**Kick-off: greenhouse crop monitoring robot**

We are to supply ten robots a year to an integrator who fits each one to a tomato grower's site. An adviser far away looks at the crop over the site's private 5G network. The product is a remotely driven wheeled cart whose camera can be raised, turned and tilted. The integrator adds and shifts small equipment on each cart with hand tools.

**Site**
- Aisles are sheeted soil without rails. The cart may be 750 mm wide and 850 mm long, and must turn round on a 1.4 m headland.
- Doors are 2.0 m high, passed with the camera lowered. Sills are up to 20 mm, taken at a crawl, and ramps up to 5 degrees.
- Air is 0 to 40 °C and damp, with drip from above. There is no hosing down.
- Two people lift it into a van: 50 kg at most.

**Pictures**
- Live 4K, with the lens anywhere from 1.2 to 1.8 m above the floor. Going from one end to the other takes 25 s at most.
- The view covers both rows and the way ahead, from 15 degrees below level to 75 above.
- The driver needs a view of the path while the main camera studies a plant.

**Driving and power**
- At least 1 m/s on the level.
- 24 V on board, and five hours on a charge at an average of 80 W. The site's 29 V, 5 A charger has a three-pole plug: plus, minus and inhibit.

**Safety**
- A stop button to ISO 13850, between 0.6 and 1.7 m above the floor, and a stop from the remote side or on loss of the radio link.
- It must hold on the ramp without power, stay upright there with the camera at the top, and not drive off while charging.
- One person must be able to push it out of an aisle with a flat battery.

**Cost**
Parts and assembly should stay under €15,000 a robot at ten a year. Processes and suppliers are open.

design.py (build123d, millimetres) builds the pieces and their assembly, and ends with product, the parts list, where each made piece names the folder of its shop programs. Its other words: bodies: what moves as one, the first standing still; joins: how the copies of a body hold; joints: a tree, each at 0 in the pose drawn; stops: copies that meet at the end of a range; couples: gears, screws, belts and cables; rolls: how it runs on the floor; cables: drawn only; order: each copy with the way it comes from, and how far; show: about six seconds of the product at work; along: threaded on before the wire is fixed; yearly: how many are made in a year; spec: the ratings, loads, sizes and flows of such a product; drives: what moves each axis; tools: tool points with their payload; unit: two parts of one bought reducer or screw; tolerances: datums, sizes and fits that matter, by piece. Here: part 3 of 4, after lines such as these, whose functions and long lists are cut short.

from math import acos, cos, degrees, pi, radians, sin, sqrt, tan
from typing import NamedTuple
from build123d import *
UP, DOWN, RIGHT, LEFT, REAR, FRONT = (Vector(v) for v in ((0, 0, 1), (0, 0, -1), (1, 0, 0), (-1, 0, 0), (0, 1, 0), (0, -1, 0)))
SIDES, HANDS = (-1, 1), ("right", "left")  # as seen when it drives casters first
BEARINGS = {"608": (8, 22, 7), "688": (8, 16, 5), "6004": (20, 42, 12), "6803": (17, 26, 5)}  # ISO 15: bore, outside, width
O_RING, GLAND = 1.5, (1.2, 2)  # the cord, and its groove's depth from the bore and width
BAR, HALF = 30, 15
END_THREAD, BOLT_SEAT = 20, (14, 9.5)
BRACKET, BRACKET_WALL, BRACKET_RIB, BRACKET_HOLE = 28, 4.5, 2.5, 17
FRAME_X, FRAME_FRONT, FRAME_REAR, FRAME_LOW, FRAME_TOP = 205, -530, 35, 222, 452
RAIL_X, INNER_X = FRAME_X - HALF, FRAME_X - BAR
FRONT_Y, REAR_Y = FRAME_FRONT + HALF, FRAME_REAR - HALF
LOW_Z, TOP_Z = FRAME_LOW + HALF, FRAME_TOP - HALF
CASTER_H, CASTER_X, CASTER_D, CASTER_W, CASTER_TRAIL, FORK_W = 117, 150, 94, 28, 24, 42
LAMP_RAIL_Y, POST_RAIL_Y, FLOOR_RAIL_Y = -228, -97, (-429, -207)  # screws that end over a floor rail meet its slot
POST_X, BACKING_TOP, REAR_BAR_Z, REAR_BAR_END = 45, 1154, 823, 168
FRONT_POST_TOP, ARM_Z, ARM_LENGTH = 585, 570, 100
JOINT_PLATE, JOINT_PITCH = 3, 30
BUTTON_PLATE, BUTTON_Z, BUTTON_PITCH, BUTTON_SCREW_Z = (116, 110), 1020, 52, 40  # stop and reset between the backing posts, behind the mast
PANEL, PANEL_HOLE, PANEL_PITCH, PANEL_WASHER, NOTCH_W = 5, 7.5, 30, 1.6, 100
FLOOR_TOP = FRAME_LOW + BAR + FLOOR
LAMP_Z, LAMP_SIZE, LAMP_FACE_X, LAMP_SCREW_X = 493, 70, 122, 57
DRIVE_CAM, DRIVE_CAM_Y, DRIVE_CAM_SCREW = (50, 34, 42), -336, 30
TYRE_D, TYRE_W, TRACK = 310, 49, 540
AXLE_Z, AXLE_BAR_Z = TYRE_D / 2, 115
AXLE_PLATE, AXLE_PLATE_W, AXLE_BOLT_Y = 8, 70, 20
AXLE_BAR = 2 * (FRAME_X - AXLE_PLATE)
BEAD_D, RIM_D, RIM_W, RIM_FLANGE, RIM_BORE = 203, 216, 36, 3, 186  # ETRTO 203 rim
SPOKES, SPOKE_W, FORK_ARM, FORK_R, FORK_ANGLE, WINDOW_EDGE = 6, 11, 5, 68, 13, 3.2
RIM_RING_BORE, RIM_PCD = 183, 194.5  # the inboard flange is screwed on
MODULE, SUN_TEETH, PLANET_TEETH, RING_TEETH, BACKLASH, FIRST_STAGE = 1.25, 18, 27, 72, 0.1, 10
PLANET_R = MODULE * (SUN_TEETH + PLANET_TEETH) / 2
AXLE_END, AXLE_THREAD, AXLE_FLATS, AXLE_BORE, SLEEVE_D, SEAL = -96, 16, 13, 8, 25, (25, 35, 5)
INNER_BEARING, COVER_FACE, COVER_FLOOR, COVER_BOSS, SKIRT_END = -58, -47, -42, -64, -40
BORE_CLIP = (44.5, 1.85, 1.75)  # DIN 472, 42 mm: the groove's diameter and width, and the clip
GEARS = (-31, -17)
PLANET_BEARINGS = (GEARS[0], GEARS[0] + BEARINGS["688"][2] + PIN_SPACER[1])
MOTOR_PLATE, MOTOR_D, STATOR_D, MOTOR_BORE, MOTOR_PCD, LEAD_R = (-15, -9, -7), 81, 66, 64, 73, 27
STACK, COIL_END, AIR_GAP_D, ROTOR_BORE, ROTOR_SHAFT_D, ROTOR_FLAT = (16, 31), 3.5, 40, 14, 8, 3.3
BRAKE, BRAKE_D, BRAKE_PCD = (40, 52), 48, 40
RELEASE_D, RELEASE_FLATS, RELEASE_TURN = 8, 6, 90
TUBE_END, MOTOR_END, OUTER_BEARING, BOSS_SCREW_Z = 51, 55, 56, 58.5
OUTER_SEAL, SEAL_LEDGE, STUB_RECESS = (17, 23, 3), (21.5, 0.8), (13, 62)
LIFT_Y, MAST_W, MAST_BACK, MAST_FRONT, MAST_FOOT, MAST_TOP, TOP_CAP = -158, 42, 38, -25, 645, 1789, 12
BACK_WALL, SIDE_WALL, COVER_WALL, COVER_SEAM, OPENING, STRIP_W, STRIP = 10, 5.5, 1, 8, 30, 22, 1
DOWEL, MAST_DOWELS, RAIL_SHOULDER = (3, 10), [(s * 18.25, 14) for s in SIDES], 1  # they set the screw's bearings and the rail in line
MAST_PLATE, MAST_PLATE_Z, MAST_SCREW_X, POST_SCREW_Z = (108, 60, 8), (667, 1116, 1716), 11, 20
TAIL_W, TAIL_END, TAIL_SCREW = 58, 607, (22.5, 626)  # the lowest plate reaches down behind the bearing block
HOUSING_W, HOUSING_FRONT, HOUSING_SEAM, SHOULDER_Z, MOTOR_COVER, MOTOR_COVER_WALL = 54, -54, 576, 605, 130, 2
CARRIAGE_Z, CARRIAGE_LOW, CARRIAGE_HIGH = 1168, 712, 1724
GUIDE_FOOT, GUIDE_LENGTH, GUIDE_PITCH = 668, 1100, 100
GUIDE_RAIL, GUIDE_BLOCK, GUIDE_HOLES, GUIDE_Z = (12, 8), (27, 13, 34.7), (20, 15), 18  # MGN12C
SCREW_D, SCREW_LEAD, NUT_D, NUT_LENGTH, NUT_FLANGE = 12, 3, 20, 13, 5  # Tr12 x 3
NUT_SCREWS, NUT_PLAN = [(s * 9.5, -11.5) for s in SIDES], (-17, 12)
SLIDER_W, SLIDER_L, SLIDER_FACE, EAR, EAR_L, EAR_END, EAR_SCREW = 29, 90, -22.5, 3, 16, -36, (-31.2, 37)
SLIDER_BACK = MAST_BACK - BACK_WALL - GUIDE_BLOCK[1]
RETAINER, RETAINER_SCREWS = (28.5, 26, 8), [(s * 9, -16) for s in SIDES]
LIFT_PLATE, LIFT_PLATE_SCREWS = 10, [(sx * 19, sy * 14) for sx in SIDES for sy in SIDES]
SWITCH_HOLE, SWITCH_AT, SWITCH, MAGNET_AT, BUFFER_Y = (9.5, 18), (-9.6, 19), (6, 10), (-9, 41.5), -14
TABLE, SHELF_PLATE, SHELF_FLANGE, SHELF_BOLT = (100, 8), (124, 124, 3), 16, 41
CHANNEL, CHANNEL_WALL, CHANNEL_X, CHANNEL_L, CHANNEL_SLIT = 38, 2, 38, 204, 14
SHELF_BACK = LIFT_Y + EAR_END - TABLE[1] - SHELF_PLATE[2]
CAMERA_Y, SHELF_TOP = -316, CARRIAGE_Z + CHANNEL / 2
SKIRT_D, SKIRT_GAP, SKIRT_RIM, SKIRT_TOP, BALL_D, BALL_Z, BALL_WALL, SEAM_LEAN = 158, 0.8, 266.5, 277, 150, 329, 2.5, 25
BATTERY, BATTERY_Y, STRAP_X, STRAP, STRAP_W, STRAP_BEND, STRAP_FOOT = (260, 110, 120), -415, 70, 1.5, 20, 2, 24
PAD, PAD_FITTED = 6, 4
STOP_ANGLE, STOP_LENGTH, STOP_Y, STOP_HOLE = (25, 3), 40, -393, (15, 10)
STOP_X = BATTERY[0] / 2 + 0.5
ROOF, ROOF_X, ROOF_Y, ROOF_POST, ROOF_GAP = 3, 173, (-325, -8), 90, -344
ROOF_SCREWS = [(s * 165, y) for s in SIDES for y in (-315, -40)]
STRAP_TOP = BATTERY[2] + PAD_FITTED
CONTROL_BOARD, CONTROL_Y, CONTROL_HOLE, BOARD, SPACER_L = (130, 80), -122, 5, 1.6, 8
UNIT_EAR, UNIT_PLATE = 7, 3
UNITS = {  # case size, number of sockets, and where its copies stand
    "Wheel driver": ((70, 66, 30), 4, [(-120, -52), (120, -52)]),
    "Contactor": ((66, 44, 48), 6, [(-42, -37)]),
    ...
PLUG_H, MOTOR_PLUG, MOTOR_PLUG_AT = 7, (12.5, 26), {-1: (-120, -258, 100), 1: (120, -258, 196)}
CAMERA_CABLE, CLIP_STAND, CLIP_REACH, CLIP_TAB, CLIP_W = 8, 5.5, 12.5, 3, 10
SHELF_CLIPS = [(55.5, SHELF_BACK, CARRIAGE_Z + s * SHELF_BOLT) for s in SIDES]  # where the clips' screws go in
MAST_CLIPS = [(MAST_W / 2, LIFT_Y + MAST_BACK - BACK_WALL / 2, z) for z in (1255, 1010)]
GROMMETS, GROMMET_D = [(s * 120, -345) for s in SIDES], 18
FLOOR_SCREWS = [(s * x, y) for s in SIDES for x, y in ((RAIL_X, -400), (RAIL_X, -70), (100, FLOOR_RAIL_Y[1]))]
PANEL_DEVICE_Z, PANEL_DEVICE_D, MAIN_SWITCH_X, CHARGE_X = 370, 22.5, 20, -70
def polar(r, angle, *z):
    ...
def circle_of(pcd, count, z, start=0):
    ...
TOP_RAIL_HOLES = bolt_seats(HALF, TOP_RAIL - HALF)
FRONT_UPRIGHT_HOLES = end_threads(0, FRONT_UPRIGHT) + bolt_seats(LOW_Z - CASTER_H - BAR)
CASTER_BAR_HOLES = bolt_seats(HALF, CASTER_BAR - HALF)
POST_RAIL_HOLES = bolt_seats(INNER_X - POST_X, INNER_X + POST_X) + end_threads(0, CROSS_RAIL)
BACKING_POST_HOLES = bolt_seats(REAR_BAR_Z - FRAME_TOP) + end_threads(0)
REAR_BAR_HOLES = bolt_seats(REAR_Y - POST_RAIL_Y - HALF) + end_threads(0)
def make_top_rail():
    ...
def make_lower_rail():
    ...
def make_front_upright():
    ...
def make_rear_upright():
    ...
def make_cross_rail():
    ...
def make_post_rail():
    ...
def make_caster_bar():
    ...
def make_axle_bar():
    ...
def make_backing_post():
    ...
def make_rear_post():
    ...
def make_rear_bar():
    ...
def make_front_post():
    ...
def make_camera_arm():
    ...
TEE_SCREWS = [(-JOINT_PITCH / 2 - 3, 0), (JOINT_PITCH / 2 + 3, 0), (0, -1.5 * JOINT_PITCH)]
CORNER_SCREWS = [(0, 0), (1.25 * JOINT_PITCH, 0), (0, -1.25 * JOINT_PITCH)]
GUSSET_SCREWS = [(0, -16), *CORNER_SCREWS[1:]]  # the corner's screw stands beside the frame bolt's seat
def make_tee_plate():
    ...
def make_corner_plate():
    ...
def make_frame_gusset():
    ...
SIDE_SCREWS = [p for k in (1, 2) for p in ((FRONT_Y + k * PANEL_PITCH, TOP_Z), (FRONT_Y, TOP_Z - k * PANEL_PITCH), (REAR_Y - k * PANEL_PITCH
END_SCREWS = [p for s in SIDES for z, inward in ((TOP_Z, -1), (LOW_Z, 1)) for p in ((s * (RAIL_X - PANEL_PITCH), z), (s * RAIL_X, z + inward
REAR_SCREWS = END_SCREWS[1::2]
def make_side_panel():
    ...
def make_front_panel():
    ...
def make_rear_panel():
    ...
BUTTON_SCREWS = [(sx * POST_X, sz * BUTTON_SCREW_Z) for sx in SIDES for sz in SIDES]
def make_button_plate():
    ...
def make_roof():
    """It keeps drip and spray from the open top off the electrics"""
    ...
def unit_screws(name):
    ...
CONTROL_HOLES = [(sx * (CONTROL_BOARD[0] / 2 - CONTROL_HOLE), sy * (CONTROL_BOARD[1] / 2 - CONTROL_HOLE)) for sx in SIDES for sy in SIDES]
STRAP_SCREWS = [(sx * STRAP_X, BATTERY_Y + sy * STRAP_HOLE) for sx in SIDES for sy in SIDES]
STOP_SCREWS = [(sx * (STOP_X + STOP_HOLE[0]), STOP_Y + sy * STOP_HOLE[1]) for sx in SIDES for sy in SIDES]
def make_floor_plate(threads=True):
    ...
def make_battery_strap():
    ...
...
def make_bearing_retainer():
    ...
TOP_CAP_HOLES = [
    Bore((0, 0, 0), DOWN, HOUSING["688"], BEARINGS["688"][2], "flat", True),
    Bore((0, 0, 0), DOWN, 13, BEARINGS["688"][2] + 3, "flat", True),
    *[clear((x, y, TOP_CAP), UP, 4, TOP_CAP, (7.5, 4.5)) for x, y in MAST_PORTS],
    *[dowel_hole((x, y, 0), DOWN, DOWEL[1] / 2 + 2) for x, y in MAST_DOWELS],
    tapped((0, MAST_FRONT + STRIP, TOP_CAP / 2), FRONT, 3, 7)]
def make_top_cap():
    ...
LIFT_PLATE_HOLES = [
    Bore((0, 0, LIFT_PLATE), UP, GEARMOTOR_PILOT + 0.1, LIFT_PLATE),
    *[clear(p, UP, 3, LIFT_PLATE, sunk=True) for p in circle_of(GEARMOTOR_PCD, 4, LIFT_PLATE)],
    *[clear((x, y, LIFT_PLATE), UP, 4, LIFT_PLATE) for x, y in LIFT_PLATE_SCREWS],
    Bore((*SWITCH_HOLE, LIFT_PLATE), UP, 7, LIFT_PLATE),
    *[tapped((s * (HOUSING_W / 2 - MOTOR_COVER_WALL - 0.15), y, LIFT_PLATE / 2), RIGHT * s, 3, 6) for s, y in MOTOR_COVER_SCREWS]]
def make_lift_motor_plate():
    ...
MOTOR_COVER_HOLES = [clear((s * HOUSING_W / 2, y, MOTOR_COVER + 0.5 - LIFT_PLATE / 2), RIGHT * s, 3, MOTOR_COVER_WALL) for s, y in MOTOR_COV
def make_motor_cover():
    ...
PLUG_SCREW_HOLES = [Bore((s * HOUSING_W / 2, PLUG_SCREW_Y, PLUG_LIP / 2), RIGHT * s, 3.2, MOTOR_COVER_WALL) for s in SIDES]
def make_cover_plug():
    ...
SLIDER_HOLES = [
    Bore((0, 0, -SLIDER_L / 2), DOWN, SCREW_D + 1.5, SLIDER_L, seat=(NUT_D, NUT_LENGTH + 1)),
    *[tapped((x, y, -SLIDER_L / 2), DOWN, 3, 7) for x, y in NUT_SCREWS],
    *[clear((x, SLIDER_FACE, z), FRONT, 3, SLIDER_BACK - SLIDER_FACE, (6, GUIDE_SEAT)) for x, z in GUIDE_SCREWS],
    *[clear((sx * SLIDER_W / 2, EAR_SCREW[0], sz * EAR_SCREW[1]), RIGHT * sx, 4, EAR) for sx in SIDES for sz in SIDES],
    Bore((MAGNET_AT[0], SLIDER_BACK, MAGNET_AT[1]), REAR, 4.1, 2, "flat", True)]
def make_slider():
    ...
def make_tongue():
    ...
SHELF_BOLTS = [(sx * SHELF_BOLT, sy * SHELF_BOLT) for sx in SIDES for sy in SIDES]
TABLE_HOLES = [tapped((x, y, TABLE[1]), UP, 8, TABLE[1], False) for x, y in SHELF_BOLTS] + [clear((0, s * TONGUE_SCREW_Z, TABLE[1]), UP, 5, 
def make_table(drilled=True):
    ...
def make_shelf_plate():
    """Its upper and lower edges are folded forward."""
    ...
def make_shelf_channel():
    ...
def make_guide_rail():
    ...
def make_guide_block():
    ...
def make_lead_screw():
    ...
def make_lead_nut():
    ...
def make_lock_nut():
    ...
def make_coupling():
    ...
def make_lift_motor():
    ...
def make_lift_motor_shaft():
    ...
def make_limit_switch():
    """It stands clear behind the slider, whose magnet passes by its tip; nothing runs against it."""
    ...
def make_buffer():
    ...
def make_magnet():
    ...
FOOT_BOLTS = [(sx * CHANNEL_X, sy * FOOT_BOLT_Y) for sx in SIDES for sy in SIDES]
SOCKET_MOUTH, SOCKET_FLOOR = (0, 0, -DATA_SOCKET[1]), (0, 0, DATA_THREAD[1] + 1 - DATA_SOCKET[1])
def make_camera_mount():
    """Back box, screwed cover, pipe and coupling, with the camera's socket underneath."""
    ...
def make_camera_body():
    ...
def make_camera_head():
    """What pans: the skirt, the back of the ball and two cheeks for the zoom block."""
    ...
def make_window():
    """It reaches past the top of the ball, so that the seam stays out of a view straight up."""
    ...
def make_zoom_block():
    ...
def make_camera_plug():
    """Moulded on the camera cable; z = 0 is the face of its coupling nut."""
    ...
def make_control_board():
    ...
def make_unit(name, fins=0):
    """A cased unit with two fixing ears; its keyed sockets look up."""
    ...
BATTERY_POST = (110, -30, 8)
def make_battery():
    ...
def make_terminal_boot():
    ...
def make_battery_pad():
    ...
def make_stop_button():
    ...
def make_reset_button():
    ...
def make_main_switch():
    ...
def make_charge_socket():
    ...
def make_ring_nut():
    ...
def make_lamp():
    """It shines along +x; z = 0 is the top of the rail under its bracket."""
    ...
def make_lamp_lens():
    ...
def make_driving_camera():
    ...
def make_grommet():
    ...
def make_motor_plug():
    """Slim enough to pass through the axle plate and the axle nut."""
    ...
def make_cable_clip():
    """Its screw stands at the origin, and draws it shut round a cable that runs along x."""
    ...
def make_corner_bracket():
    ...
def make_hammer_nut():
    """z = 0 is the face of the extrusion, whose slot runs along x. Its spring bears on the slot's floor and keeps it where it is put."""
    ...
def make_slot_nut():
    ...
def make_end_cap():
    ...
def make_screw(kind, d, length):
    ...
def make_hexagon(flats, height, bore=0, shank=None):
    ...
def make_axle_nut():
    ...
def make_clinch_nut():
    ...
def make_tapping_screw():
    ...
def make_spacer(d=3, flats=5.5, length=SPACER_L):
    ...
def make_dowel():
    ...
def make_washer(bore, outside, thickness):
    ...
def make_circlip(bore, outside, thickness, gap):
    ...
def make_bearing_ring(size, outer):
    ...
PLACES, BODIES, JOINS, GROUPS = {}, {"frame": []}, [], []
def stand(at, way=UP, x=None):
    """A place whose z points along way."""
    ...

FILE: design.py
class Bench:
    """Pieces that are put together one after another, in a frame of their own."""

    def __init__(self, frame=Location(), body="frame"):
        self.frame, self.body, self.steps = frame, body, []

    def point(self, at):
        return [round(v, 4) for v in (self.frame * Pos(*at)).position]

    def way(self, way):
        return [round(v, 6) for v in (self.frame * Pos(*way)).position - self.frame.position]

    def copy(self, name, place=Location(), body=None):
        PLACES.setdefault(name, []).append(self.frame * place)
        BODIES.setdefault(body or self.body, []).append(copy := f"{name}-{len(PLACES[name])}")
        return copy

    def step(self, copies, way=UP, travel=40, **more):
        self.steps.append({"put": copies, **({"from": self.way(way), "travel": travel} if self.steps and "in_place" not in more else {}), **more})
        return copies

    def put(self, name, place=Location(), way=UP, travel=40, body=None, **more):
        return self.step([self.copy(name, place, body)], way, travel, **more)[0]

    def screws(self, name, points, way, travel=40, body=None):
        return self.step([self.copy(name, stand(at, way), body) for at in points], way, travel)

    def screws_in(self, name, holes, place=Location(), travel=40, body=None):
        """A screw in each hole of the piece at that place, with its head on the hole's seat."""
        for way in dict.fromkeys(tuple(hole.out) for hole in holes):
            heads = [Vector(hole.at) - hole.out * (hole.seat[1] if hole.seat else 0) for hole in holes if tuple(hole.out) == way]
            self.screws(name, [(place * Pos(*at)).position for at in heads], (place * Pos(*way)).position - place.position, travel, body)

    def bearing(self, size, place, inner, outer, way, travel=30):
        return self.step([self.copy(f"Bearing {size} inner", place, inner), self.copy(f"Bearing {size} outer", place, outer)], way, travel)

    def hammer_nut(self, at, way, slot):
        self.put("Hammer nut", stand(at, way, slot), way, 12, turn={"at": self.point(at), "axis": self.way(way), "angle": 90})

    def bracket(self, corner, first, second, side=None):
        """Its legs lie along first and second, from the inside corner between two bars; in a closed frame the screws come in from side."""
        corner, legs = Vector(corner), ((first, second), (second, first))
        for leg, out in legs:
            self.hammer_nut(corner + leg * BRACKET_HOLE, out, leg)
        self.put("Corner bracket", stand(corner, second, first), (first + second).normalized(), 20)
        for leg, out in legs:
            screw = self.screws("Button screw M6x12, nylon patch", [corner + leg * BRACKET_HOLE + out * BRACKET_WALL], out, 25)
            if side:
                self.steps[-1] = {"put": screw, "path": [self.way(out * 40), self.way(side * 50)]}

    def plate(self, name, place, way, thickness, slots, screw, travel=30):
        """A plate on the extrusion, with a screw and a hammer nut at each (point, direction of the slot)."""
        for at, slot in slots:
            self.hammer_nut(at, way, slot)
        copy = self.put(name, place, way, travel)
        self.screws(screw, [Vector(at) + way * thickness for at, _ in slots], way, 20)
        return copy

    def add(self, name, group, way, travel):
        GROUPS.append({"group": name, "steps": group.steps})
        self.steps.append({"put": ["@" + name], "from": self.way(way), "travel": travel})


def join(how, *pairs):
    JOINS.extend([a, b, how] for a, b in pairs)


def cross_rail(bench, y, z):
    return bench.put("Cross rail", stand((-INNER_X, y, z), RIGHT, UP), FRONT if z == LOW_Z and y == FRONT_Y else UP, 40)


def build_lower_frame(bench):
    place = stand((-FRAME_X, FRONT_Y, CASTER_H + HALF), RIGHT, DOWN)
    bar = bench.put("Caster bar", place)
    for s in SIDES:
        bench.put("Slot nut", stand((s * CASTER_X, FRONT_Y, CASTER_H), DOWN, RIGHT), RIGHT * s, 80)
    uprights = [stand((s * RAIL_X, FRONT_Y, CASTER_H + BAR), UP, FRONT) for s in SIDES]
    bench.step([bench.copy("Front upright", p) for p in uprights])
    bench.screws_in("Cap screw M8x35, thread lock", CASTER_BAR_HOLES, place, 50)
    for s, upright in zip(SIDES, uprights):
        join("press", (bench.put("End cap", stand((s * FRAME_X, FRONT_Y, CASTER_H + HALF), RIGHT * s, UP), RIGHT * s, 15), bar))
        bench.bracket((s * INNER_X, FRONT_Y, CASTER_H + BAR), LEFT * s, UP)
        bench.put("Lower rail", stand((s * RAIL_X, FRAME_FRONT + BAR, LOW_Z), REAR, DOWN), REAR)
        bench.screws_in("Cap screw M8x35, thread lock", FRONT_UPRIGHT_HOLES[2:], upright, 50)
        bench.put("Slot nut", stand((s * RAIL_X, -AXLE_BOLT_Y, FRAME_LOW), DOWN, REAR), REAR, 80)
        bench.put("Rear upright", Pos(s * RAIL_X, REAR_Y, FRAME_LOW + BAR))
        bench.put("Axle plate", stand((s * FRAME_X, 0, AXLE_Z), LEFT * s, FRONT * s), DOWN)
        bench.screws("Cap screw M8x55, thread lock", [(s * RAIL_X, AXLE_BOLT_Y, FRAME_LOW - AXLE_PLATE)], DOWN, 130)
        bench.screws("Cap screw M8x16, thread lock", [(s * RAIL_X, -AXLE_BOLT_Y, FRAME_LOW - AXLE_PLATE)], DOWN, 130)
    for y, away in zip(FLOOR_RAIL_Y, (FRONT, REAR)):
        cross_rail(bench, y, LOW_Z)
        for s in SIDES:
            bench.bracket(Vector(s * INNER_X, y, LOW_Z) + away * HALF, LEFT * s, away)
    for y in (FRONT_Y, REAR_Y):
        cross_rail(bench, y, LOW_Z)
        for s in SIDES:
            bench.bracket((s * INNER_X, y, FRAME_LOW + BAR), LEFT * s, UP)
    cross_rail(bench, FRONT_Y, TOP_Z)
    for s in SIDES:
        bench.bracket((s * INNER_X, FRONT_Y, FRAME_TOP - BAR), LEFT * s, DOWN, FRONT)
    bench.put("Axle bar", stand((-AXLE_BAR / 2, 0, AXLE_BAR_Z), RIGHT, UP), DOWN)
    for s in SIDES:
        bench.screws("Button screw M8x25, thread lock", [(s * FRAME_X, 0, AXLE_BAR_Z)], RIGHT * s)

def build_electrics(bench):
    floor = Bench()
    plate = floor.put("Floor plate", Pos(0, 0, FRAME_LOW + BAR))
    join("press", *[(nut, plate) for nut in floor.screws("Clinch nut", [(x, y, FRAME_LOW + BAR) for x, y in STRAP_SCREWS + STOP_SCREWS], DOWN, 10)])
    for x, y in FLOOR_SCREWS:
        bench.hammer_nut((x, y, FRAME_LOW + BAR), UP, REAR if abs(x) == RAIL_X else RIGHT)
    bench.add("floor", floor, UP, 200)
    bench.screws("Button screw M6x10, thread lock", [(x, y, FLOOR_TOP) for x, y in FLOOR_SCREWS], UP, 20)
    join("snap", *[(bench.put("Grommet", Pos(x, y, FRAME_LOW + BAR), travel=20), plate) for x, y in GROMMETS])
    bench.step([bench.copy("Spacer", Pos(x, CONTROL_Y + y, FLOOR_TOP)) for x, y in CONTROL_HOLES])
    bench.put("Control board", Pos(0, CONTROL_Y, FLOOR_TOP + SPACER_L))
    bench.screws("Cap screw M3x6, nylon patch", [(x, CONTROL_Y + y, FLOOR_TOP + SPACER_L + BOARD) for x, y in CONTROL_HOLES], UP)
    for name, (_, _, places) in UNITS.items():
        bench.step([bench.copy(name, Pos(x, y, FLOOR_TOP)) for x, y in places], UP, 60)
        bench.screws("Button screw M3x6, nylon patch", [(x, y, FLOOR_TOP + UNIT_PLATE) for pair in unit_screws(name) for x, y in pair], UP, 60)
    bench.step([bench.copy("Battery stop", stand((s * STOP_X, STOP_Y, FLOOR_TOP), FRONT * s, RIGHT * s)) for s in SIDES])
    bench.screws("Button screw M4x8, nylon patch", [(x, y, FLOOR_TOP + STOP_ANGLE[1]) for x, y in STOP_SCREWS], UP)
    bench.screws("Roof post", [(x, y, FLOOR_TOP) for x, y in ROOF_SCREWS], UP)


def build_roof(bench):
    """It slides in through the open side, over its posts, once every lead is plugged in and tested."""
    bench.steps.append({"put": [bench.copy("Roof", Pos(0, 0, FLOOR_TOP + ROOF_POST))], "path": [bench.way(UP * 3), bench.way(RIGHT * (ROOF_X + FRAME_X + 20))]})
    bench.screws("Button screw M4x8, nylon patch", [(x, y, FLOOR_TOP + ROOF_POST + ROOF) for x, y in ROOF_SCREWS], UP)


def build_battery(bench):
    """It lies over the casters as a counterweight, between two stops, and lifts out through the open top with its straps."""
    pack = Bench()
    battery = pack.put("Battery", Pos(0, BATTERY_Y, FLOOR_TOP))
    for s, side in zip(SIDES, HANDS):
        join("press", (pack.put("Terminal boot", Pos(s * BATTERY_POST[0], BATTERY_Y + BATTERY_POST[1], FLOOR_TOP + BATTERY[2]), UP, 20), battery))
        strap = Bench(Pos(s * STRAP_X, BATTERY_Y, FLOOR_TOP))
        join("glue", (strap.put("Battery strap", Rot(0, 0, 90)), strap.put("Battery pad", Pos(0, 0, STRAP_TOP - PAD), DOWN, 130)))
        pack.add(f"{side} battery strap", strap, UP, 140)
    bench.add("battery and straps", pack, UP, 220)
    bench.screws("Button screw M4x8, nylon patch", [(x, y, FLOOR_TOP + STRAP) for x, y in STRAP_SCREWS], UP, 140)


def post_rail_place(y):
    return stand((-INNER_X, y, TOP_Z), RIGHT, DOWN)


def build_top_frame(bench):
    top = Bench()
    rails = [stand((s * RAIL_X, FRAME_FRONT, TOP_Z), REAR, UP) for s in SIDES]
    top.put("Top rail", rails[0])
    top.put("Post rail", post_rail_place(REAR_Y), RIGHT)
    top.put("Top rail", rails[1], RIGHT)
    for y in (REAR_Y, POST_RAIL_Y, LAMP_RAIL_Y):
        if y == POST_RAIL_Y:
            top.put("Post rail", post_rail_place(y))
            for s in SIDES:
                top.screws("Cap screw M8x35, thread lock", [(s * (FRAME_X - BOLT_SEAT[1]), y, TOP_Z)], RIGHT * s, 50)
        elif y == LAMP_RAIL_Y:
            cross_rail(top, y, TOP_Z)
        for s in SIDES:
            top.bracket((s * INNER_X, y - HALF, TOP_Z), LEFT * s, FRONT)
    build_posts(top)
    bench.add("top frame and tower", top, UP, 40)
    for s, place in zip(SIDES, rails):
        bench.screws_in("Cap screw M8x35, thread lock", TOP_RAIL_HOLES, place, 50)
        bench.bracket((s * INNER_X, REAR_Y, FRAME_TOP - BAR), LEFT * s, DOWN, REAR)
        slots = [((s * (RAIL_X - u), REAR_Y + v, FRAME_TOP), RIGHT if u else REAR) for u, v in GUSSET_SCREWS]
        gusset = stand((s * RAIL_X, REAR_Y, FRAME_TOP + JOINT_PLATE * (s > 0)), DOWN * s, LEFT * s)
        bench.plate("Frame gusset", gusset, UP, JOINT_PLATE, slots, "Button screw M6x10, thread lock")


def build_posts(bench):
    for k, s in enumerate(SIDES):
        x, tower = s * POST_X, Bench()
        post, bar = stand((x, POST_RAIL_Y, FRAME_TOP), UP, FRONT), stand((x, POST_RAIL_Y + HALF, REAR_BAR_Z), REAR, UP)
        rear_bar = tower.put("Rear bar", bar)
        tower.put("Rear post", Pos(x, REAR_Y, FRAME_TOP), DOWN)
        tower.screws_in("Cap screw M8x35, thread lock", REAR_BAR_HOLES[:1], bar, 50)
        tower.bracket((x, REAR_Y - HALF, REAR_BAR_Z - HALF), FRONT, DOWN)
        tower.put("Backing post", post, FRONT)
        tower.screws_in("Cap screw M8x35, thread lock", BACKING_POST_HOLES[:1], post, 50)
        join("press", (tower.put("End cap", stand((x, REAR_BAR_END, REAR_BAR_Z), REAR, UP), REAR, 15), rear_bar))
        for name, y, holes, side in (("Tee plate", REAR_Y, TEE_SCREWS, s), ("Tee plate", REAR_Y, TEE_SCREWS, -s), ("Corner plate", POST_RAIL_Y, CORNER_SCREWS, s)):
            slots = [((x + side * HALF, y + u, REAR_BAR_Z + v), REAR if u else UP) for u, v in holes]
            place = stand((x + side * HALF - JOINT_PLATE * (side < 0), y, REAR_BAR_Z), RIGHT, REAR)
            tower.plate(name, place, RIGHT * side, JOINT_PLATE, slots, "Button screw M6x10, thread lock")
        bench.add(f"{HANDS[k]} side of the tower", tower, UP, 40)
        for y in (POST_RAIL_Y, REAR_Y):
            bench.screws_in("Cap screw M8x35, thread lock", POST_RAIL_HOLES[k:k + 1], post_rail_place(y), 50)
        bench.bracket((x + s * HALF, POST_RAIL_Y, FRAME_TOP), RIGHT * s, UP)
        for side in SIDES:
            if side == s or s < 0:
                bench.bracket((x + side * HALF, REAR_Y, FRAME_TOP), RIGHT * side, UP)


def build_buttons(bench):
    """The stop button stands 1,046 above the floor, over the rear bars (ISO 13850: 600 to 1,700)."""
    station, face = Bench(), POST_RAIL_Y + HALF
    station.put("Button plate", stand((0, face + JOINT_PLATE, BUTTON_Z), FRONT, RIGHT))
    for name, s in (("Stop button", 1), ("Reset button", -1)):
        station.put(name, stand((0, face + JOINT_PLATE, BUTTON_Z + s * BUTTON_PITCH / 2), REAR, RIGHT), REAR, 60)
        station.put("Ring nut", stand((0, face, BUTTON_Z + s * BUTTON_PITCH / 2), FRONT, RIGHT), FRONT, 50)
    for x, z in BUTTON_SCREWS:
        bench.hammer_nut((x, face, BUTTON_Z + z), REAR, UP)
    bench.add("button plate and buttons", station, REAR, 40)
    bench.screws("Button screw M6x10, thread lock", [(x, face + JOINT_PLATE, BUTTON_Z + z) for x, z in BUTTON_SCREWS], REAR, 20)


def build_front_post(bench):
    post = bench.put("Front post", Pos(0, LAMP_RAIL_Y, FRAME_TOP), FRONT)
    for s in SIDES:
        bench.bracket((s * HALF, LAMP_RAIL_Y, FRAME_TOP), RIGHT * s, UP)
    arm = bench.put("Camera arm", stand((0, LAMP_RAIL_Y - HALF, ARM_Z), FRONT, UP), FRONT)
    bench.bracket((0, LAMP_RAIL_Y - HALF, ARM_Z - HALF), FRONT, DOWN)
    join("press", (bench.put("End cap", Pos(0, LAMP_RAIL_Y, FRONT_POST_TOP), UP, 15), post))
    join("press", (bench.put("End cap", stand((0, LAMP_RAIL_Y - HALF - ARM_LENGTH, ARM_Z), FRONT, UP), FRONT, 15), arm))
    bench.plate("Driving camera", Pos(0, DRIVE_CAM_Y, ARM_Z + HALF), UP, 4, [((0, DRIVE_CAM_Y + DRIVE_CAM_SCREW, ARM_Z + HALF), REAR)], "Button screw M6x12, nylon patch")
    for s in SIDES:
        at = Vector(s * LAMP_SCREW_X, LAMP_RAIL_Y, FRAME_TOP)
        bench.hammer_nut(at, UP, RIGHT)
        lamp = [bench.copy("Lamp", stand(at, UP, RIGHT * s)), bench.copy("Lamp lens", stand((s * (LAMP_FACE_X - 2), LAMP_RAIL_Y, LAMP_Z), RIGHT * s))]
        join("glue", bench.step(lamp, UP, 30))  # the lens comes bonded in
        bench.screws("Button screw M6x12, nylon patch", [at + UP * 4], UP, 20)


def screw_panel(bench, seats, way):
    """Washers spread the load on the acrylic; at seats the screws enter the extrusion."""
    bench.screws("Washer M6", [Vector(at) + way * PANEL for at in seats], way, 20)
    bench.screws("Button screw M6x14, nylon patch", [Vector(at) + way * (PANEL + PANEL_WASHER) for at in seats], way, 20)


def build_side_panels(bench):
    for s in SIDES:
        for y, z in SIDE_SCREWS:
            bench.hammer_nut((s * FRAME_X, y, z), RIGHT * s, REAR if z in (TOP_Z, LOW_Z) else UP)
        bench.put("Side panel", stand((s * FRAME_X - PANEL * (s < 0), 0, 0), RIGHT, REAR), RIGHT * s, 30)
        screw_panel(bench, [(s * FRAME_X, y, z) for y, z in SIDE_SCREWS], RIGHT * s)


def build_front_panel(bench):
    for x, z in END_SCREWS:
        bench.hammer_nut((x, FRAME_FRONT, z), FRONT, RIGHT if z in (TOP_Z, LOW_Z) else UP)
    bench.put("Front panel", stand((0, FRAME_FRONT, 0), FRONT, RIGHT), FRONT, 30)
    screw_panel(bench, [(x, FRAME_FRONT, z) for x, z in END_SCREWS], FRONT)


def build_rear_panel(bench):
    rear = Bench()
    rear.put("Rear panel", stand((0, FRAME_REAR + PANEL, 0), FRONT, RIGHT))
    for name, x in (("Main switch", MAIN_SWITCH_X), ("Charge socket", CHARGE_X)):
        rear.put(name, stand((x, FRAME_REAR + PANEL, PANEL_DEVICE_Z), REAR, RIGHT), REAR, 60)
        rear.put("Ring nut", stand((x, FRAME_REAR, PANEL_DEVICE_Z), FRONT, RIGHT), FRONT, 50)
    for x, z in REAR_SCREWS:
        bench.hammer_nut((x, FRAME_REAR, z), REAR, UP)
    bench.add("rear panel and switches", rear, REAR, 60)
    screw_panel(bench, [(x, FRAME_REAR, z) for x, z in REAR_SCREWS], REAR)


def hub_frame(s):
    return stand((s * TRACK / 2, 0, AXLE_Z), RIGHT * s, DOWN)


def build_hub(bench, s, side):
    """One hub motor; gives its joints, couples, stops and drive."""
    frame, wheel, sun, rotor, release = hub_frame(s), f"{side} wheel", f"{side} sun", f"{side} rotor", f"{side} brake release"
    hub, motor, cap, cover, lid = (Bench(frame, body) for body in ("frame", "frame", "frame", wheel, wheel))

    join("glue", (motor.put("Motor plate"), motor.put("Lead bush", Pos(-LEAD_R, 0, MOTOR_PLATE[0]), DOWN, 15)))
    reducer = motor.step([motor.copy("Reducer case"), motor.copy("Reducer output", body=sun), motor.copy("Reducer input", body=rotor)], UP, 40)
    motor.screws_in("Countersunk screw M3x12, thread lock", MOTOR_PLATE_HOLES[6:9])
    tube = motor.put("Motor tube")
    motor.screws_in("Countersunk screw M3x12, thread lock", MOTOR_PLATE_HOLES[3:6])
    sun_gear = motor.put("Sun gear", way=DOWN, body=sun)
    inner_shield = motor.put("Inner shield", travel=50)
    stator = motor.put("Stator", travel=50)
    hall = motor.put("Hall board")
    spinner = Bench(frame, rotor)
    shaft, magnets = spinner.put("Rotor shaft"), spinner.put("Rotor")
    rotor_races = [spinner.bearing("688", Pos(0, 0, z), rotor, "frame", way) for z, way in zip(ROTOR_BEARINGS, (DOWN, UP))]
    motor.add(f"{side} rotor unit", spinner, UP, 60)
    outer_shield = motor.put("Outer shield", travel=30)
    cap.put("Motor cap")
    cap.put("Spindle O-ring", Pos(0, 0, BRAKE[1] + GLAND[1] / 2), DOWN, 15)
    brake, _, spindle = cap.step([cap.copy("Brake body"), cap.copy("Brake disc", body=rotor), cap.copy("Brake spindle", body=release)], DOWN)
    cap.screws_in("Countersunk screw M3x8, thread lock", MOTOR_CAP_HOLES[3:])
    motor.add(f"{side} brake unit", cap, UP, 30)
    motor.screws_in("Countersunk screw M3x10, thread lock", MOTOR_CAP_HOLES[:3])

    axle = hub.put("Axle")
    planets = []
    for k, angle in enumerate(PLANET_ANGLES):
        place, body = Rot(0, 0, angle) * Pos(PLANET_R, 0, 0), f"{side} planet {k + 1}"
        pin = hub.put("Planet pin", place)
        planet = Bench(frame, body)
        planets.append(planet.put("Planet gear", place))
        races = [planet.bearing("688", place * Pos(0, 0, PLANET_BEARINGS[0]), "frame", body, DOWN)]
        planet.put("Pin spacer", place * Pos(0, 0, PLANET_RIB[0]), body="frame")
        races.append(planet.bearing("688", place * Pos(0, 0, PLANET_BEARINGS[1]), "frame", body, UP))
        hub.add(f"{body} unit", planet, UP, 30)
        hub.put("Pin spacer", place * Pos(0, 0, PLANET_SHOULDER))
        join("press", (pin, axle), *[(outer, planets[-1]) for _, outer in races])
    # The finished motor's leads go through the duct and the axle first, and are drawn snug as the motor comes down on the pins
    join("glue", (hub.put("Lead duct", travel=30), axle))
    hub.add(f"{side} motor", motor, UP, 30)
    hub.screws("Cap screw M4x30, thread lock", [polar(PLANET_R, a, PIN_SCREW_Z) for a in PLANET_ANGLES], DOWN, 70)

    inner_cover = cover.put("Inner cover")
    _, main_outer = cover.bearing("6004", Pos(0, 0, INNER_BEARING), "frame", wheel, UP)
    cover.put("Bore circlip", Pos(0, 0, AXLE_SHOULDER), UP, 20)
    seal = cover.put("Shaft seal", Pos(0, 0, INNER_BEARING - 0.5 - SEAL[2]), DOWN, 20)
    cover.put("O-ring", Pos(0, 0, O_RING_Z), UP, 15)
    hub.add(f"{side} inner cover unit", cover, DOWN, 70)
    hub.put("Seal sleeve", way=DOWN)
    ring_gear = hub.put("Ring gear", travel=100, body=wheel)
    hub.put("Hub shell", travel=110, body=wheel)
    # Sealant lies on the faces that these screws clamp and round the outer cover's pilot; soft silicone, which pulls out for service, closes the axle's mouth round the leads
    hub.screws_in("Cap screw M4x40, thread lock", INNER_COVER_HOLES, travel=70, body=wheel)
    outer_cover = lid.put("Outer cover")
    _, stub_outer = lid.bearing("6803", Pos(0, 0, OUTER_BEARING), "frame", wheel, DOWN)
    outer_seal = lid.put("Outer seal", stand((0, 0, OUTER_SEAL_Z + OUTER_SEAL[2]), DOWN), UP, 15)
    hub.add(f"{side} outer cover unit", lid, UP, 20)
    hub.screws_in("Countersunk screw M3x8, thread lock", BOSS_HOLES, travel=20, body=wheel)
    hub.put("Hub cap", travel=20, body=release)
    hub.screws_in("Countersunk screw M3x10, thread lock", HUB_CAP_HOLES, travel=20, body=release)
    join("press", *[(inner, shaft) for inner, _ in rotor_races], (inner_shield, tube), (outer_shield, tube))
    join("press", (main_outer, inner_cover), (seal, inner_cover), (stub_outer, outer_cover), (outer_seal, outer_cover))  # both outer rings with retaining compound
    join("glue", (sun_gear, reducer[1]), (stator, tube), (hall, stator), (magnets, shaft), (rotor_races[0][1], inner_shield))  # retaining compound; epoxy under the Hall board

    bench.add(f"{side} hub motor", hub, RIGHT * s, 60)
    bench.put("Washer M16", stand((s * (FRAME_X - AXLE_PLATE), 0, AXLE_Z), LEFT * s), LEFT * s, 25)
    bench.put("Axle nut", stand((s * (FRAME_X - AXLE_PLATE - 3), 0, AXLE_Z), LEFT * s, REAR), LEFT * s, 30)
    bench.put("Motor plug", Pos(*MOTOR_PLUG_AT[s]), DOWN, 40)

    hinge = lambda body, at: {"name": body, "type": "hinge", "on": "frame", "moves": body, "at": hub.point(at), "axis": [1, 0, 0]}
    joints = [hinge(wheel, (0, 0, 0)), hinge(sun, (0, 0, sum(GEARS) / 2)), hinge(rotor, (0, 0, sum(STACK) / 2))]
    joints += [hinge(f"{side} planet {k + 1}", polar(PLANET_R, a, sum(GEARS) / 2)) for k, a in enumerate(PLANET_ANGLES)]
    joints += [{**hinge(release, (0, 0, BRAKE[1] - 1)), "axis": hub.way(UP), "range": [0, RELEASE_TURN], "holds_by": [brake, spindle]}]
    stops = [{"joint": release, "at": at, "between": [spindle, brake]} for at in (0, RELEASE_TURN)]
    couples = [{"follows": f"{side} planet {k + 1}", "drive": wheel, "ratio": RING_TEETH / PLANET_TEETH, "between": [planet, ring_gear]} for k, planet in enumerate(planets)]
    couples += [{"follows": sun, "drive": f"{side} planet 1", "ratio": -PLANET_TEETH / SUN_TEETH, "between": [sun_gear, planets[0]]},
                {"follows": rotor, "drive": sun, "ratio": FIRST_STAGE, "between": [reducer[2], reducer[1]], "unit": True}]
    return joints, couples, stops, {"joint": wheel, "by": [stator, magnets], "rated": 20, "peak": 27, "speed": 420, "brake": True}


def build_wheel(bench, s, side):
    rim = Bench(hub_frame(s), f"{side} wheel")
    join("press", (rim.put("Wheel"), rim.put("Tyre", way=DOWN, travel=60)))
    rim.put("Rim ring", Pos(0, 0, -RIM_W / 2), DOWN)
    rim.screws("Cap screw M4x12, thread lock", circle_of(RIM_PCD, SPOKES, -RIM_W / 2), DOWN)
    bench.add(f"{side} rim and tyre", rim, RIGHT * s, 100)
    bench.screws_in("Cap screw M4x20, thread lock", WHEEL_HOLES, rim.frame, 80, rim.body)


def build_caster(bench, s, side):
    """Its stem is screwed into a slot nut with thread lock."""
    caster = Bench(Pos(s * CASTER_X, FRONT_Y, CASTER_H))
    swivel, wheel, axle = f"{side} caster swivel", f"{side} caster wheel", (0, *CASTER_AXLE)
    bench.step([caster.copy("Caster stem"), caster.copy("Caster fork", body=swivel), caster.copy("Caster wheel", stand(axle, RIGHT), wheel)], DOWN, 20)
    return [{"name": swivel, "type": "hinge", "on": "frame", "moves": swivel, "at": caster.point((0, 0, -7)), "axis": [0, 0, 1]},
            {"name": wheel, "type": "hinge", "on": swivel, "moves": wheel, "at": caster.point(axle), "axis": [1, 0, 0]}]


def build_lift(bench):
    frame, high = Pos(0, LIFT_Y, 0), lambda z: Pos(0, 0, z)
    lift, carriage, foot, top, drive = Bench(frame), Bench(frame, "carriage"), Bench(frame), Bench(frame), Bench(frame)
    here, housing = high(CARRIAGE_Z), high(HOUSING_SEAM)

    lift.put("Mast", high(MAST_FOOT))
    lift.step([lift.copy("Guide rail", high(GUIDE_FOOT)), *[lift.copy("Guide block", high(CARRIAGE_Z + s * GUIDE_Z), "carriage") for s in SIDES]], FRONT, 50)
    lift.screws("Cap screw M3x10, thread lock", [(0, WALL_Y - GUIDE_RAIL[1] + 4.5, GUIDE_FOOT + z) for z in GUIDE_SCREW_Z], FRONT, 50)
    slider = carriage.put("Slider", here)
    nut, _ = carriage.step([carriage.copy("Lead nut", high(CARRIAGE_Z - SLIDER_L / 2)), screw := carriage.copy("Lead screw", housing, "lift screw")], DOWN, 680)
    carriage.screws("Countersunk screw M3x10, thread lock", [(x, y, CARRIAGE_Z - SLIDER_L / 2 - NUT_FLANGE) for x, y in NUT_SCREWS], DOWN, 20)
    for holder, y, z in ((slider, SLIDER_BACK - 2, MAGNET_AT[1]), (nut, NUT_PLAN[1], -(SLIDER_L + NUT_FLANGE) / 2)):  # they trip the upper and the lower limit switch
        join("glue", (carriage.put("Magnet", stand((MAGNET_AT[0], y, CARRIAGE_Z + z), REAR), REAR, 10), holder))
    lift.add("slider and screw", carriage, FRONT, 50)
    lift.screws_in("Cap screw M3x35, thread lock", SLIDER_HOLES[3:11], here, 60, "carriage")

    bearing_block = foot.put("Bearing block", housing)
    join("press", *[(pin, bearing_block) for pin in foot.screws("Dowel pin", [(x, y, MAST_FOOT - DOWEL[1] / 2) for x, y in MAST_DOWELS], UP, 15)])
    for k in range(2):
        foot.bearing("608", high(HOUSING_SEAM + THRUST_SEAT + k * BEARINGS["608"][2]), "lift screw", "frame", UP)
    retainer = foot.put("Bearing retainer", high(MAST_FOOT))
    foot.screws_in("Cap screw M4x12, thread lock", RETAINER_HOLES[1:3], high(MAST_FOOT))
    seat = MAST_FOOT + RETAINER[2]
    join("glue", (foot.put("Lead bush", stand((*SWITCH_HOLE, seat), DOWN), UP, 15), retainer))
    join("glue", (foot.put("Limit switch", Pos(*SWITCH_AT, seat)), retainer), (foot.put("Buffer", stand((0, BUFFER_Y, seat), DOWN)), retainer))
    lift.add("lift foot", foot, DOWN, 90)
    lift.screws_in("Cap screw M4x30, thread lock", BLOCK_HOLES[8:10], housing, 90)
    lift.put("Lock nut", high(HOUSING_SEAM + THRUST_SEAT), DOWN, 70, "lift screw")

    seat = MAST_TOP - TOP_CAP
    cap = top.put("Top cap", high(seat))
    join("press", *[(pin, cap) for pin in top.screws("Dowel pin", [(x, y, seat + DOWEL[1] / 2) for x, y in MAST_DOWELS], DOWN, 15)])
    _, top_outer = top.bearing("688", high(seat), "lift screw", "frame", DOWN)
    join("glue", (top.put("Limit switch", stand((*SWITCH_AT, seat), DOWN, RIGHT), DOWN), cap), (top.put("Buffer", Pos(0, BUFFER_Y, seat), DOWN), cap))
    lift.add("lift top", top, UP, 30)
    lift.screws_in("Cap screw M4x16, thread lock", TOP_CAP_HOLES[2:4], high(seat))
    join("press", (top_outer, cap))  # with retaining compound

    under = high(HOUSING_SEAM - LIFT_PLATE)
    drive.put("Lift motor plate", under)
    _, shaft = drive.step([drive.copy("Lift motor", under), drive.copy("Lift motor shaft", under, "lift screw")], DOWN)
    drive.screws_in("Countersunk screw M3x16, thread lock", LIFT_PLATE_HOLES[1:5], under)
    coupling = drive.put("Coupling", housing, body="lift screw")
    join("clamp", (coupling, shaft), (coupling, screw))
    lift.add("lift drive", drive, DOWN, 50)
    lift.screws("Cap screw M4x16, thread lock", [(x, y, HOUSING_SEAM - LIFT_PLATE) for x, y in LIFT_PLATE_SCREWS], DOWN, 130)
    place = high(HOUSING_SEAM - MOTOR_COVER - 0.5)
    lift.put("Motor cover", place, DOWN, 140)
    lift.screws_in("Button screw M3x6, thread lock", MOTOR_COVER_HOLES, place, 15)
    lift.put("Cover plug", place, DOWN, 20)
    lift.screws_in("Tapping screw", PLUG_SCREW_HOLES, place, 15)

    for s, name in zip(SIDES, ("Left mast cover", "Right mast cover")):
        lift.put(name, high(MAST_FOOT), RIGHT * s, 20)
        lift.screws_in("Button screw M3x5, thread lock", mast_cover_holes(s), high(MAST_FOOT), 15)
    lift.put("Cover strip", stand((0, MAST_FRONT + STRIP, 0), FRONT, RIGHT), FRONT, 30)
    lift.screws("Button screw M3x6, thread lock", [(0, MAST_FRONT, z) for z in STRIP_SCREW_Z], FRONT, 15)
    lift.put("Tongue", here, FRONT, 20, "carriage")
    lift.screws_in("Cap screw M4x12, thread lock", SLIDER_HOLES[11:15], here, 25, "carriage")
    place = stand((0, EAR_END, CARRIAGE_Z), FRONT, RIGHT)
    lift.put("Table", place, FRONT, 20, "carriage")
    lift.screws_in("Countersunk screw M5x16, thread lock", TABLE_HOLES[4:], place, 25, "carriage")

    face = LIFT_Y + MAST_BACK + MAST_PLATE[2]
    for z in MAST_PLATE_Z:
        lift.put("Mast foot plate" if z == MAST_PLATE_Z[0] else "Mast plate", stand((0, MAST_BACK + MAST_PLATE[2], z), FRONT, RIGHT), REAR, 20)
        lift.screws("Cap screw M5x16, thread lock", [(s * MAST_SCREW_X, MAST_BACK + MAST_PLATE[2], z) for s in SIDES], REAR, 25)
    lift.screws("Cap screw M5x16, thread lock", [(s * TAIL_SCREW[0], MAST_BACK + MAST_PLATE[2], TAIL_SCREW[1]) for s in SIDES], REAR, 25)
    points = [Vector(sx * POST_X, face, z + sz * POST_SCREW_Z) for z in MAST_PLATE_Z[:2] for sx in SIDES for sz in SIDES]
    for at in points:
        bench.hammer_nut(at, FRONT, UP)
    bench.add("lift", lift, UP, 760)
    bench.screws("Button screw M6x16, thread lock", [at + FRONT * MAST_PLATE[2] for at in points], FRONT, 25)

def build_shelf(bench):
    shelf, back = Bench(body="carriage"), SHELF_BACK + SHELF_PLATE[2]
    plate = shelf.put("Shelf plate", stand((0, back, CARRIAGE_Z), FRONT, RIGHT))
    for s in SIDES:  # MIG fillet welds
        join("weld", (shelf.put("Shelf channel", stand((s * CHANNEL_X, SHELF_BACK, CARRIAGE_Z), FRONT, RIGHT), FRONT), plate))
    bench.add("shelf", shelf, FRONT, 30)
    bench.screws("Washer M8", [(x, SHELF_BACK, CARRIAGE_Z + z) for x, z in SHELF_BOLTS], FRONT, 20, "carriage")
    bench.screws("Hexagon bolt M8x16, thread lock", [(x, SHELF_BACK - 1.6, CARRIAGE_Z + z) for x, z in SHELF_BOLTS], FRONT, 25, "carriage")


CAMERA = Pos(0, CAMERA_Y, SHELF_TOP)


def build_camera(bench):
    camera = Bench(CAMERA, "carriage")
    camera.step([camera.copy("Camera mount"), camera.copy("Camera body"), camera.copy("Camera head", body="pan"), camera.copy("Window", body="pan"), camera.copy("Zoom block", Pos(0, 0, BALL_Z), "tilt")])
    camera.put("Camera plug", stand(SOCKET_MOUTH, DOWN), DOWN)
    bench.add("camera", camera, UP, 60)
    bench.screws("Button screw M6x12, nylon patch", [(x, CAMERA_Y + y, SHELF_TOP - CHANNEL_WALL) for x, y in FOOT_BOLTS], DOWN, 60, "carriage")
    for places, way, along, body in ((SHELF_CLIPS, FRONT, DOWN, "carriage"), (MAST_CLIPS, RIGHT, UP, "frame")):
        bench.step([bench.copy("Cable clip", stand(at, way, along), body) for at in places], way, 20)
        bench.screws("Button screw M4x8, nylon patch", [Vector(at) + way * CLIP_TAB for at in places], way, 20, body)


robot, JOINTS, COUPLES, STOPS, DRIVES = Bench(), [], [], [], []
build_lower_frame(robot)
build_electrics(robot)
build_top_frame(robot)
build_lift(robot)
build_buttons(robot)
build_front_post(robot)
build_shelf(robot)
build_camera(robot)
build_front_panel(robot)
build_battery(robot)
build_rear_panel(robot)
for sign, hand in zip(SIDES, HANDS):
    JOINTS += build_caster(robot, sign, hand)
    hub_joints, hub_couples, hub_stops, hub_drive = build_hub(robot, sign, hand)
    JOINTS, COUPLES, STOPS, DRIVES = JOINTS + hub_joints, COUPLES + hub_couples, STOPS + hub_stops, DRIVES + [hub_drive]
# All cables are laid and plugged in at this point, with the top and both sides open
build_roof(robot)
build_side_panels(robot)
for sign, hand in zip(SIDES, HANDS):
    build_wheel(robot, sign, hand)


def copies(name, piece):
    return [place * piece for place in PLACES[name]]


if __name__ == "__main__":
    assembly = Compound(children=[
        *copies("Caster bar", make_caster_bar()),  # Caster bar
        *copies("Front upright", make_front_upright()),  # Front upright
        *copies("Lower rail", make_lower_rail()),  # Lower rail
        *copies("Rear upright", make_rear_upright()),  # Rear upright
        *copies("Axle plate", make_axle_plate()),  # Axle plate
        *copies("Cross rail", make_cross_rail()),  # Cross rail
        *copies("Axle bar", make_axle_bar()),  # Axle bar
        *copies("Floor plate", make_floor_plate()),  # Floor plate
        *copies("Control board", make_control_board()),  # Control board
        *copies("Top rail", make_top_rail()),  # Top rail
        *copies("Backing post", make_backing_post()),  # Backing post
        *copies("Rear post", make_rear_post()),  # Rear post
        *copies("Rear bar", make_rear_bar()),  # Rear bar
        *copies("Tee plate", make_tee_plate()),  # Tee plate
        *copies("Corner plate", make_corner_plate()),  # Corner plate
        *copies("Mast", make_mast()),  # Mast
        *copies("Slider", make_slider()),  # Slider
        *copies("Bearing block", make_bearing_block()),  # Bearing block
        *copies("Bearing retainer", make_bearing_retainer()),  # Bearing retainer
        *copies("Top cap", make_top_cap()),  # Top cap
        *copies("Lift motor plate", make_lift_motor_plate()),  # Lift motor plate
        *copies("Motor cover", make_motor_cover()),  # Motor cover
        *copies("Cover plug", make_cover_plug()),  # Cover plug
        *copies("Left mast cover", make_left_mast_cover()),  # Left mast cover
        *copies("Right mast cover", make_right_mast_cover()),  # Right mast cover
        *copies("Cover strip", make_cover_strip()),  # Cover strip
        *copies("Tongue", make_tongue()),  # Tongue
        *copies("Table", make_table()),  # Table
        *copies("Mast plate", make_mast_plate()),  # Mast plate
        *copies("Front post", make_front_post()),  # Front post
        *copies("Camera arm", make_camera_arm()),  # Camera arm
        *copies("Shelf plate", make_shelf_plate()),  # Shelf plate
        *copies("Shelf channel", make_shelf_channel()),  # Shelf channel
        *copies("Side panel", make_side_panel()),  # Side panel
        *copies("Front panel", make_front_panel()),  # Front panel
        *copies("Battery strap", make_battery_strap()),  # Battery strap
        *copies("Rear panel", make_rear_panel()),  # Rear panel
        *copies("Motor plate", make_motor_plate()),  # Motor plate
        *copies("Motor tube", make_motor_tube()),  # Motor tube
        *copies("Sun gear", make_sun_gear()),  # Sun gear
        *copies("Axle", make_axle()),  # Axle
        *copies("Planet pin", make_planet_pin()),  # Planet pin
        *copies("Planet gear", make_planet_gear()),  # Planet gear
        *copies("Pin spacer", make_pin_spacer()),  # Pin spacer
        *copies("Rotor shaft", make_rotor_shaft()),  # Rotor shaft
        *copies("Motor cap", make_motor_cap()),  # Motor cap
        *copies("Inner cover", make_inner_cover()),  # Inner cover
        *copies("Seal sleeve", make_seal_sleeve()),  # Seal sleeve
        *copies("Ring gear", make_ring_gear()),  # Ring gear
        *copies("Hub shell", make_hub_shell()),  # Hub shell
        *copies("Wheel", make_wheel()),  # Wheel
        *copies("Outer cover", make_outer_cover()),  # Outer cover
        *copies("Hub cap", make_hub_cap()),  # Hub cap
        *copies("Post rail", make_post_rail()),  # Post rail
        *copies("Button plate", make_button_plate()),  # Button plate
        *copies("Roof", make_roof()),  # Roof
        *copies("Battery stop", make_battery_stop()),  # Battery stop
        *copies("Mast foot plate", make_mast_foot_plate()),  # Mast foot plate
        *copies("Inner shield", make_inner_shield()),  # Inner shield
        *copies("Outer shield", make_outer_shield()),  # Outer shield
        *copies("Rim ring", make_rim_ring()),  # Rim ring
        *copies("Lead duct", make_lead_duct()),  # Lead duct
        *copies("Frame gusset", make_frame_gusset()),  # Frame gusset
        *copies("Slot nut", make_slot_nut()),  # Slot nut
        *copies("End cap", make_end_cap()),  # End cap
        *copies("Hammer nut", make_hammer_nut()),  # Hammer nut
        *copies("Corner bracket", make_corner_bracket()),  # Corner bracket
        *copies("Clinch nut", make_clinch_nut()),  # Clinch nut
        *copies("Grommet", make_grommet()),  # Grommet
        *copies("Spacer", make_spacer()),  # Spacer
        *copies("Roof post", make_spacer(4, 7, ROOF_POST)),  # Roof post
        *copies("Wheel driver", make_unit("Wheel driver", fins=6)),  # Wheel driver
        *copies("Contactor", make_unit("Contactor")),  # Contactor
        *copies("Tilt switch", make_unit("Tilt switch")),  # Tilt switch
        *copies("Charge relay", make_unit("Charge relay")),  # Charge relay
        *copies("Radio stop receiver", make_unit("Radio stop receiver")),  # Radio stop receiver
        *copies("Fuse holder", make_unit("Fuse holder")),  # Fuse holder
        *copies("Terminal block", make_unit("Terminal block")),  # Terminal block
        *copies("Converter 5 V", make_unit("Converter 5 V", fins=3)),  # Converter 5 V
        *copies("Converter 12 V", make_unit("Converter 12 V", fins=3)),  # Converter 12 V
        *copies("Computer", make_unit("Computer", fins=8)),  # Computer
        *copies("Router", make_unit("Router")),  # Router
        *copies("PoE injector", make_unit("PoE injector")),  # PoE injector
        *copies("Guide rail", make_guide_rail()),  # Guide rail
        *copies("Guide block", make_guide_block()),  # Guide block
        *copies("Lead nut", make_lead_nut()),  # Lead nut
        *copies("Lead screw", make_lead_screw()),  # Lead screw
        *copies("Magnet", make_magnet()),  # Magnet
        *copies("Lead bush", make_lead_bush()),  # Lead bush
        *copies("Limit switch", make_limit_switch()),  # Limit switch
        *copies("Buffer", make_buffer()),  # Buffer
        *copies("Dowel pin", make_dowel()),  # Dowel pin
        *copies("Lock nut", make_lock_nut()),  # Lock nut
        *copies("Lift motor", make_lift_motor()),  # Lift motor
        *copies("Lift motor shaft", make_lift_motor_shaft()),  # Lift motor shaft
        *copies("Coupling", make_coupling()),  # Coupling
        *copies("Tapping screw", make_tapping_screw()),  # Tapping screw
        *copies("Driving camera", make_driving_camera()),  # Driving camera
        *copies("Lamp", make_lamp()),  # Lamp
        *copies("Lamp lens", make_lamp_lens()),  # Lamp lens
        *copies("Washer M8", make_washer(8.4, 16, 1.6)),  # Washer M8
        *copies("Hexagon bolt M8x16, thread lock", make_hexagon(13, 5.3, shank=(8, 16))),  # Hexagon bolt M8x16, thread lock
        *copies("Camera mount", make_camera_mount()),  # Camera mount
        *copies("Camera body", make_camera_body()),  # Camera body
        *copies("Camera head", make_camera_head()),  # Camera head
        *copies("Window", make_window()),  # Window
        *copies("Zoom block", make_zoom_block()),  # Zoom block
        *copies("Camera plug", make_camera_plug()),  # Camera plug
        *copies("Cable clip", make_cable_clip()),  # Cable clip
        *copies("Washer M6", make_washer(6.4, 12, PANEL_WASHER)),  # Washer M6
        *copies("Battery", make_battery()),  # Battery
        *copies("Terminal boot", make_terminal_boot()),  # Terminal boot
        *copies("Battery pad", make_battery_pad()),  # Battery pad
        *copies("Stop button", make_stop_button()),  # Stop button
        *copies("Reset button", make_reset_button()),  # Reset button
        *copies("Ring nut", make_ring_nut()),  # Ring nut
        *copies("Main switch", make_main_switch()),  # Main switch
        *copies("Charge socket", make_charge_socket()),  # Charge socket
        *copies("Caster stem", make_caster_stem()),  # Caster stem
        *copies("Caster fork", make_caster_fork()),  # Caster fork
        *copies("Caster wheel", make_caster_wheel()),  # Caster wheel
        *copies("Reducer case", make_reducer_case()),  # Reducer case
        *copies("Reducer output", make_reducer_output()),  # Reducer output
        *copies("Reducer input", make_reducer_input()),  # Reducer input
        *copies("Stator", make_stator()),  # Stator
        *copies("Hall board", make_hall_board()),  # Hall board
        *copies("Rotor", make_rotor()),  # Rotor
        *copies("Brake body", make_brake_body()),  # Brake body
        *copies("Brake disc", make_brake_disc()),  # Brake disc
        *copies("Brake spindle", make_brake_spindle()),  # Brake spindle
        *copies("Shaft seal", make_shaft_seal(SEAL)),  # Shaft seal
        *copies("Outer seal", make_shaft_seal(OUTER_SEAL)),  # Outer seal
        *copies("O-ring", make_o_ring(109.5)),  # O-ring
        *copies("Spindle O-ring", make_o_ring(RELEASE_D)),  # Spindle O-ring
        *copies("Bore circlip", make_circlip(37, BORE_CLIP[0], BORE_CLIP[2], 10)),  # Bore circlip
        *copies("Tyre", make_tyre()),  # Tyre
        *copies("Washer M16", make_washer(17, 30, 3)),  # Washer M16
        *copies("Axle nut", make_axle_nut()),  # Axle nut
        *copies("Motor plug", make_motor_plug()),  # Motor plug
        *copies("Bearing 608 inner", make_bearing_ring("608", outer=False)),  # Bearing 608 inner
        *copies("Bearing 608 outer", make_bearing_ring("608", outer=True)),  # Bearing 608 outer
        *copies("Bearing 688 inner", make_bearing_ring("688", outer=False)),  # Bearing 688 inner
        *copies("Bearing 688 outer", make_bearing_ring("688", outer=True)),  # Bearing 688 outer
        *copies("Bearing 6004 inner", make_bearing_ring("6004", outer=False)),  # Bearing 6004 inner
        *copies("Bearing 6004 outer", make_bearing_ring("6004", outer=True)),  # Bearing 6004 outer
        *copies("Bearing 6803 inner", make_bearing_ring("6803", outer=False)),  # Bearing 6803 inner
        *copies("Bearing 6803 outer", make_bearing_ring("6803", outer=True)),  # Bearing 6803 outer
        *copies("Button screw M3x5, thread lock", make_screw("button", 3, 5)),  # Button screw M3x5, thread lock
        *copies("Button screw M3x6, nylon patch", make_screw("button", 3, 6)),  # Button screw M3x6, nylon patch
        *copies("Button screw M3x6, thread lock", make_screw("button", 3, 6)),  # Button screw M3x6, thread lock
        *copies("Button screw M4x8, nylon patch", make_screw("button", 4, 8)),  # Button screw M4x8, nylon patch
        *copies("Button screw M6x10, thread lock", make_screw("button", 6, 10)),  # Button screw M6x10, thread lock
        *copies("Button screw M6x12, nylon patch", make_screw("button", 6, 12)),  # Button screw M6x12, nylon patch
        *copies("Button screw M6x14, nylon patch", make_screw("button", 6, 14)),  # Button screw M6x14, nylon patch
        *copies("Button screw M6x16, thread lock", make_screw("button", 6, 16)),  # Button screw M6x16, thread lock
        *copies("Button screw M8x25, thread lock", make_screw("button", 8, 25)),  # Button screw M8x25, thread lock
        *copies("Cap screw M3x10, thread lock", make_screw("cap", 3, 10)),  # Cap screw M3x10, thread lock
        *copies("Cap screw M3x35, thread lock", make_screw("cap", 3, 35)),  # Cap screw M3x35, thread lock
        *copies("Cap screw M3x6, nylon patch", make_screw("cap", 3, 6)),  # Cap screw M3x6, nylon patch
        *copies("Cap screw M4x12, thread lock", make_screw("cap", 4, 12)),  # Cap screw M4x12, thread lock
        *copies("Cap screw M4x16, thread lock", make_screw("cap", 4, 16)),  # Cap screw M4x16, thread lock
        *copies("Cap screw M4x20, thread lock", make_screw("cap", 4, 20)),  # Cap screw M4x20, thread lock
        *copies("Cap screw M4x30, thread lock", make_screw("cap", 4, 30)),  # Cap screw M4x30, thread lock
        *copies("Cap screw M4x40, thread lock", make_screw("cap", 4, 40)),  # Cap screw M4x40, thread lock
        *copies("Cap screw M5x16, thread lock", make_screw("cap", 5, 16)),  # Cap screw M5x16, thread lock
        *copies("Cap screw M8x16, thread lock", make_screw("cap", 8, 16)),  # Cap screw M8x16, thread lock
        *copies("Cap screw M8x35, thread lock", make_screw("cap", 8, 35)),  # Cap screw M8x35, thread lock
        *copies("Cap screw M8x55, thread lock", make_screw("cap", 8, 55)),  # Cap screw M8x55, thread lock
        *copies("Countersunk screw M3x10, thread lock", make_screw("countersunk", 3, 10)),  # Countersunk screw M3x10, thread lock
        *copies("Countersunk screw M3x12, thread lock", make_screw("countersunk", 3, 12)),  # Countersunk screw M3x12, thread lock
        *copies("Countersunk screw M3x16, thread lock", make_screw("countersunk", 3, 16)),  # Countersunk screw M3x16, thread lock
        *copies("Countersunk screw M3x8, thread lock", make_screw("countersunk", 3, 8)),  # Countersunk screw M3x8, thread lock
        *copies("Countersunk screw M5x16, thread lock", make_screw("countersunk", 5, 16)),  # Countersunk screw M5x16, thread lock
    ])

EXTRUSION, ALLOY, SHEET, SHAFT_STEEL = "aluminium 6063-T6", "aluminium 6061-T6", "aluminium 5052-H32", "alloy steel 42CrMo4"
CASTER = "hooded swivel castor 94 mm with M8 stem, 60 kg"
LAMP = "LED work lamp 24 V 10 W with bracket"
HUB_MOTOR = "frameless brushless motor 24 V 200 W 2800 rpm with Hall encoder"
REDUCER = "flat planetary gear set 46 mm 10:1, one stage with floating carrier, no bearings"
HUB_BRAKE = "wheelchair spring brake 24 V 4 W 0.2 N m with sealed hand release spindle and release switch"
GUIDE = "profile rail MGN12 x 1100 with two MGN12C blocks"
LEAD_SCREW = "lead screw Tr12 x 3 with machined ends and bronze nut"
GEARMOTOR = "geared DC motor 24 V 25 W 6:1 720 rpm 0.3 N m with Hall encoder and suppression"
DOME_CAMERA = "4K PTZ dome network camera with pendant mount, IP66 dome up or down, -20 to 50 C, 12x zoom, PoE+ 25 W at an M12 socket, pan and tilt motors with encoders, endless pan by its own slip ring"


def made(folder, material, finish):
    return {"folder": folder, "material": material, "finish": finish}


def bought(name, finish=None, material=None, grams=None, **more):
    return {"bought": name, **({"finish": finish, "material": material, "grams": grams} if finish else {}), **more}


def plated(size):
    return {"bought": size, "finish": "zinc steel"}
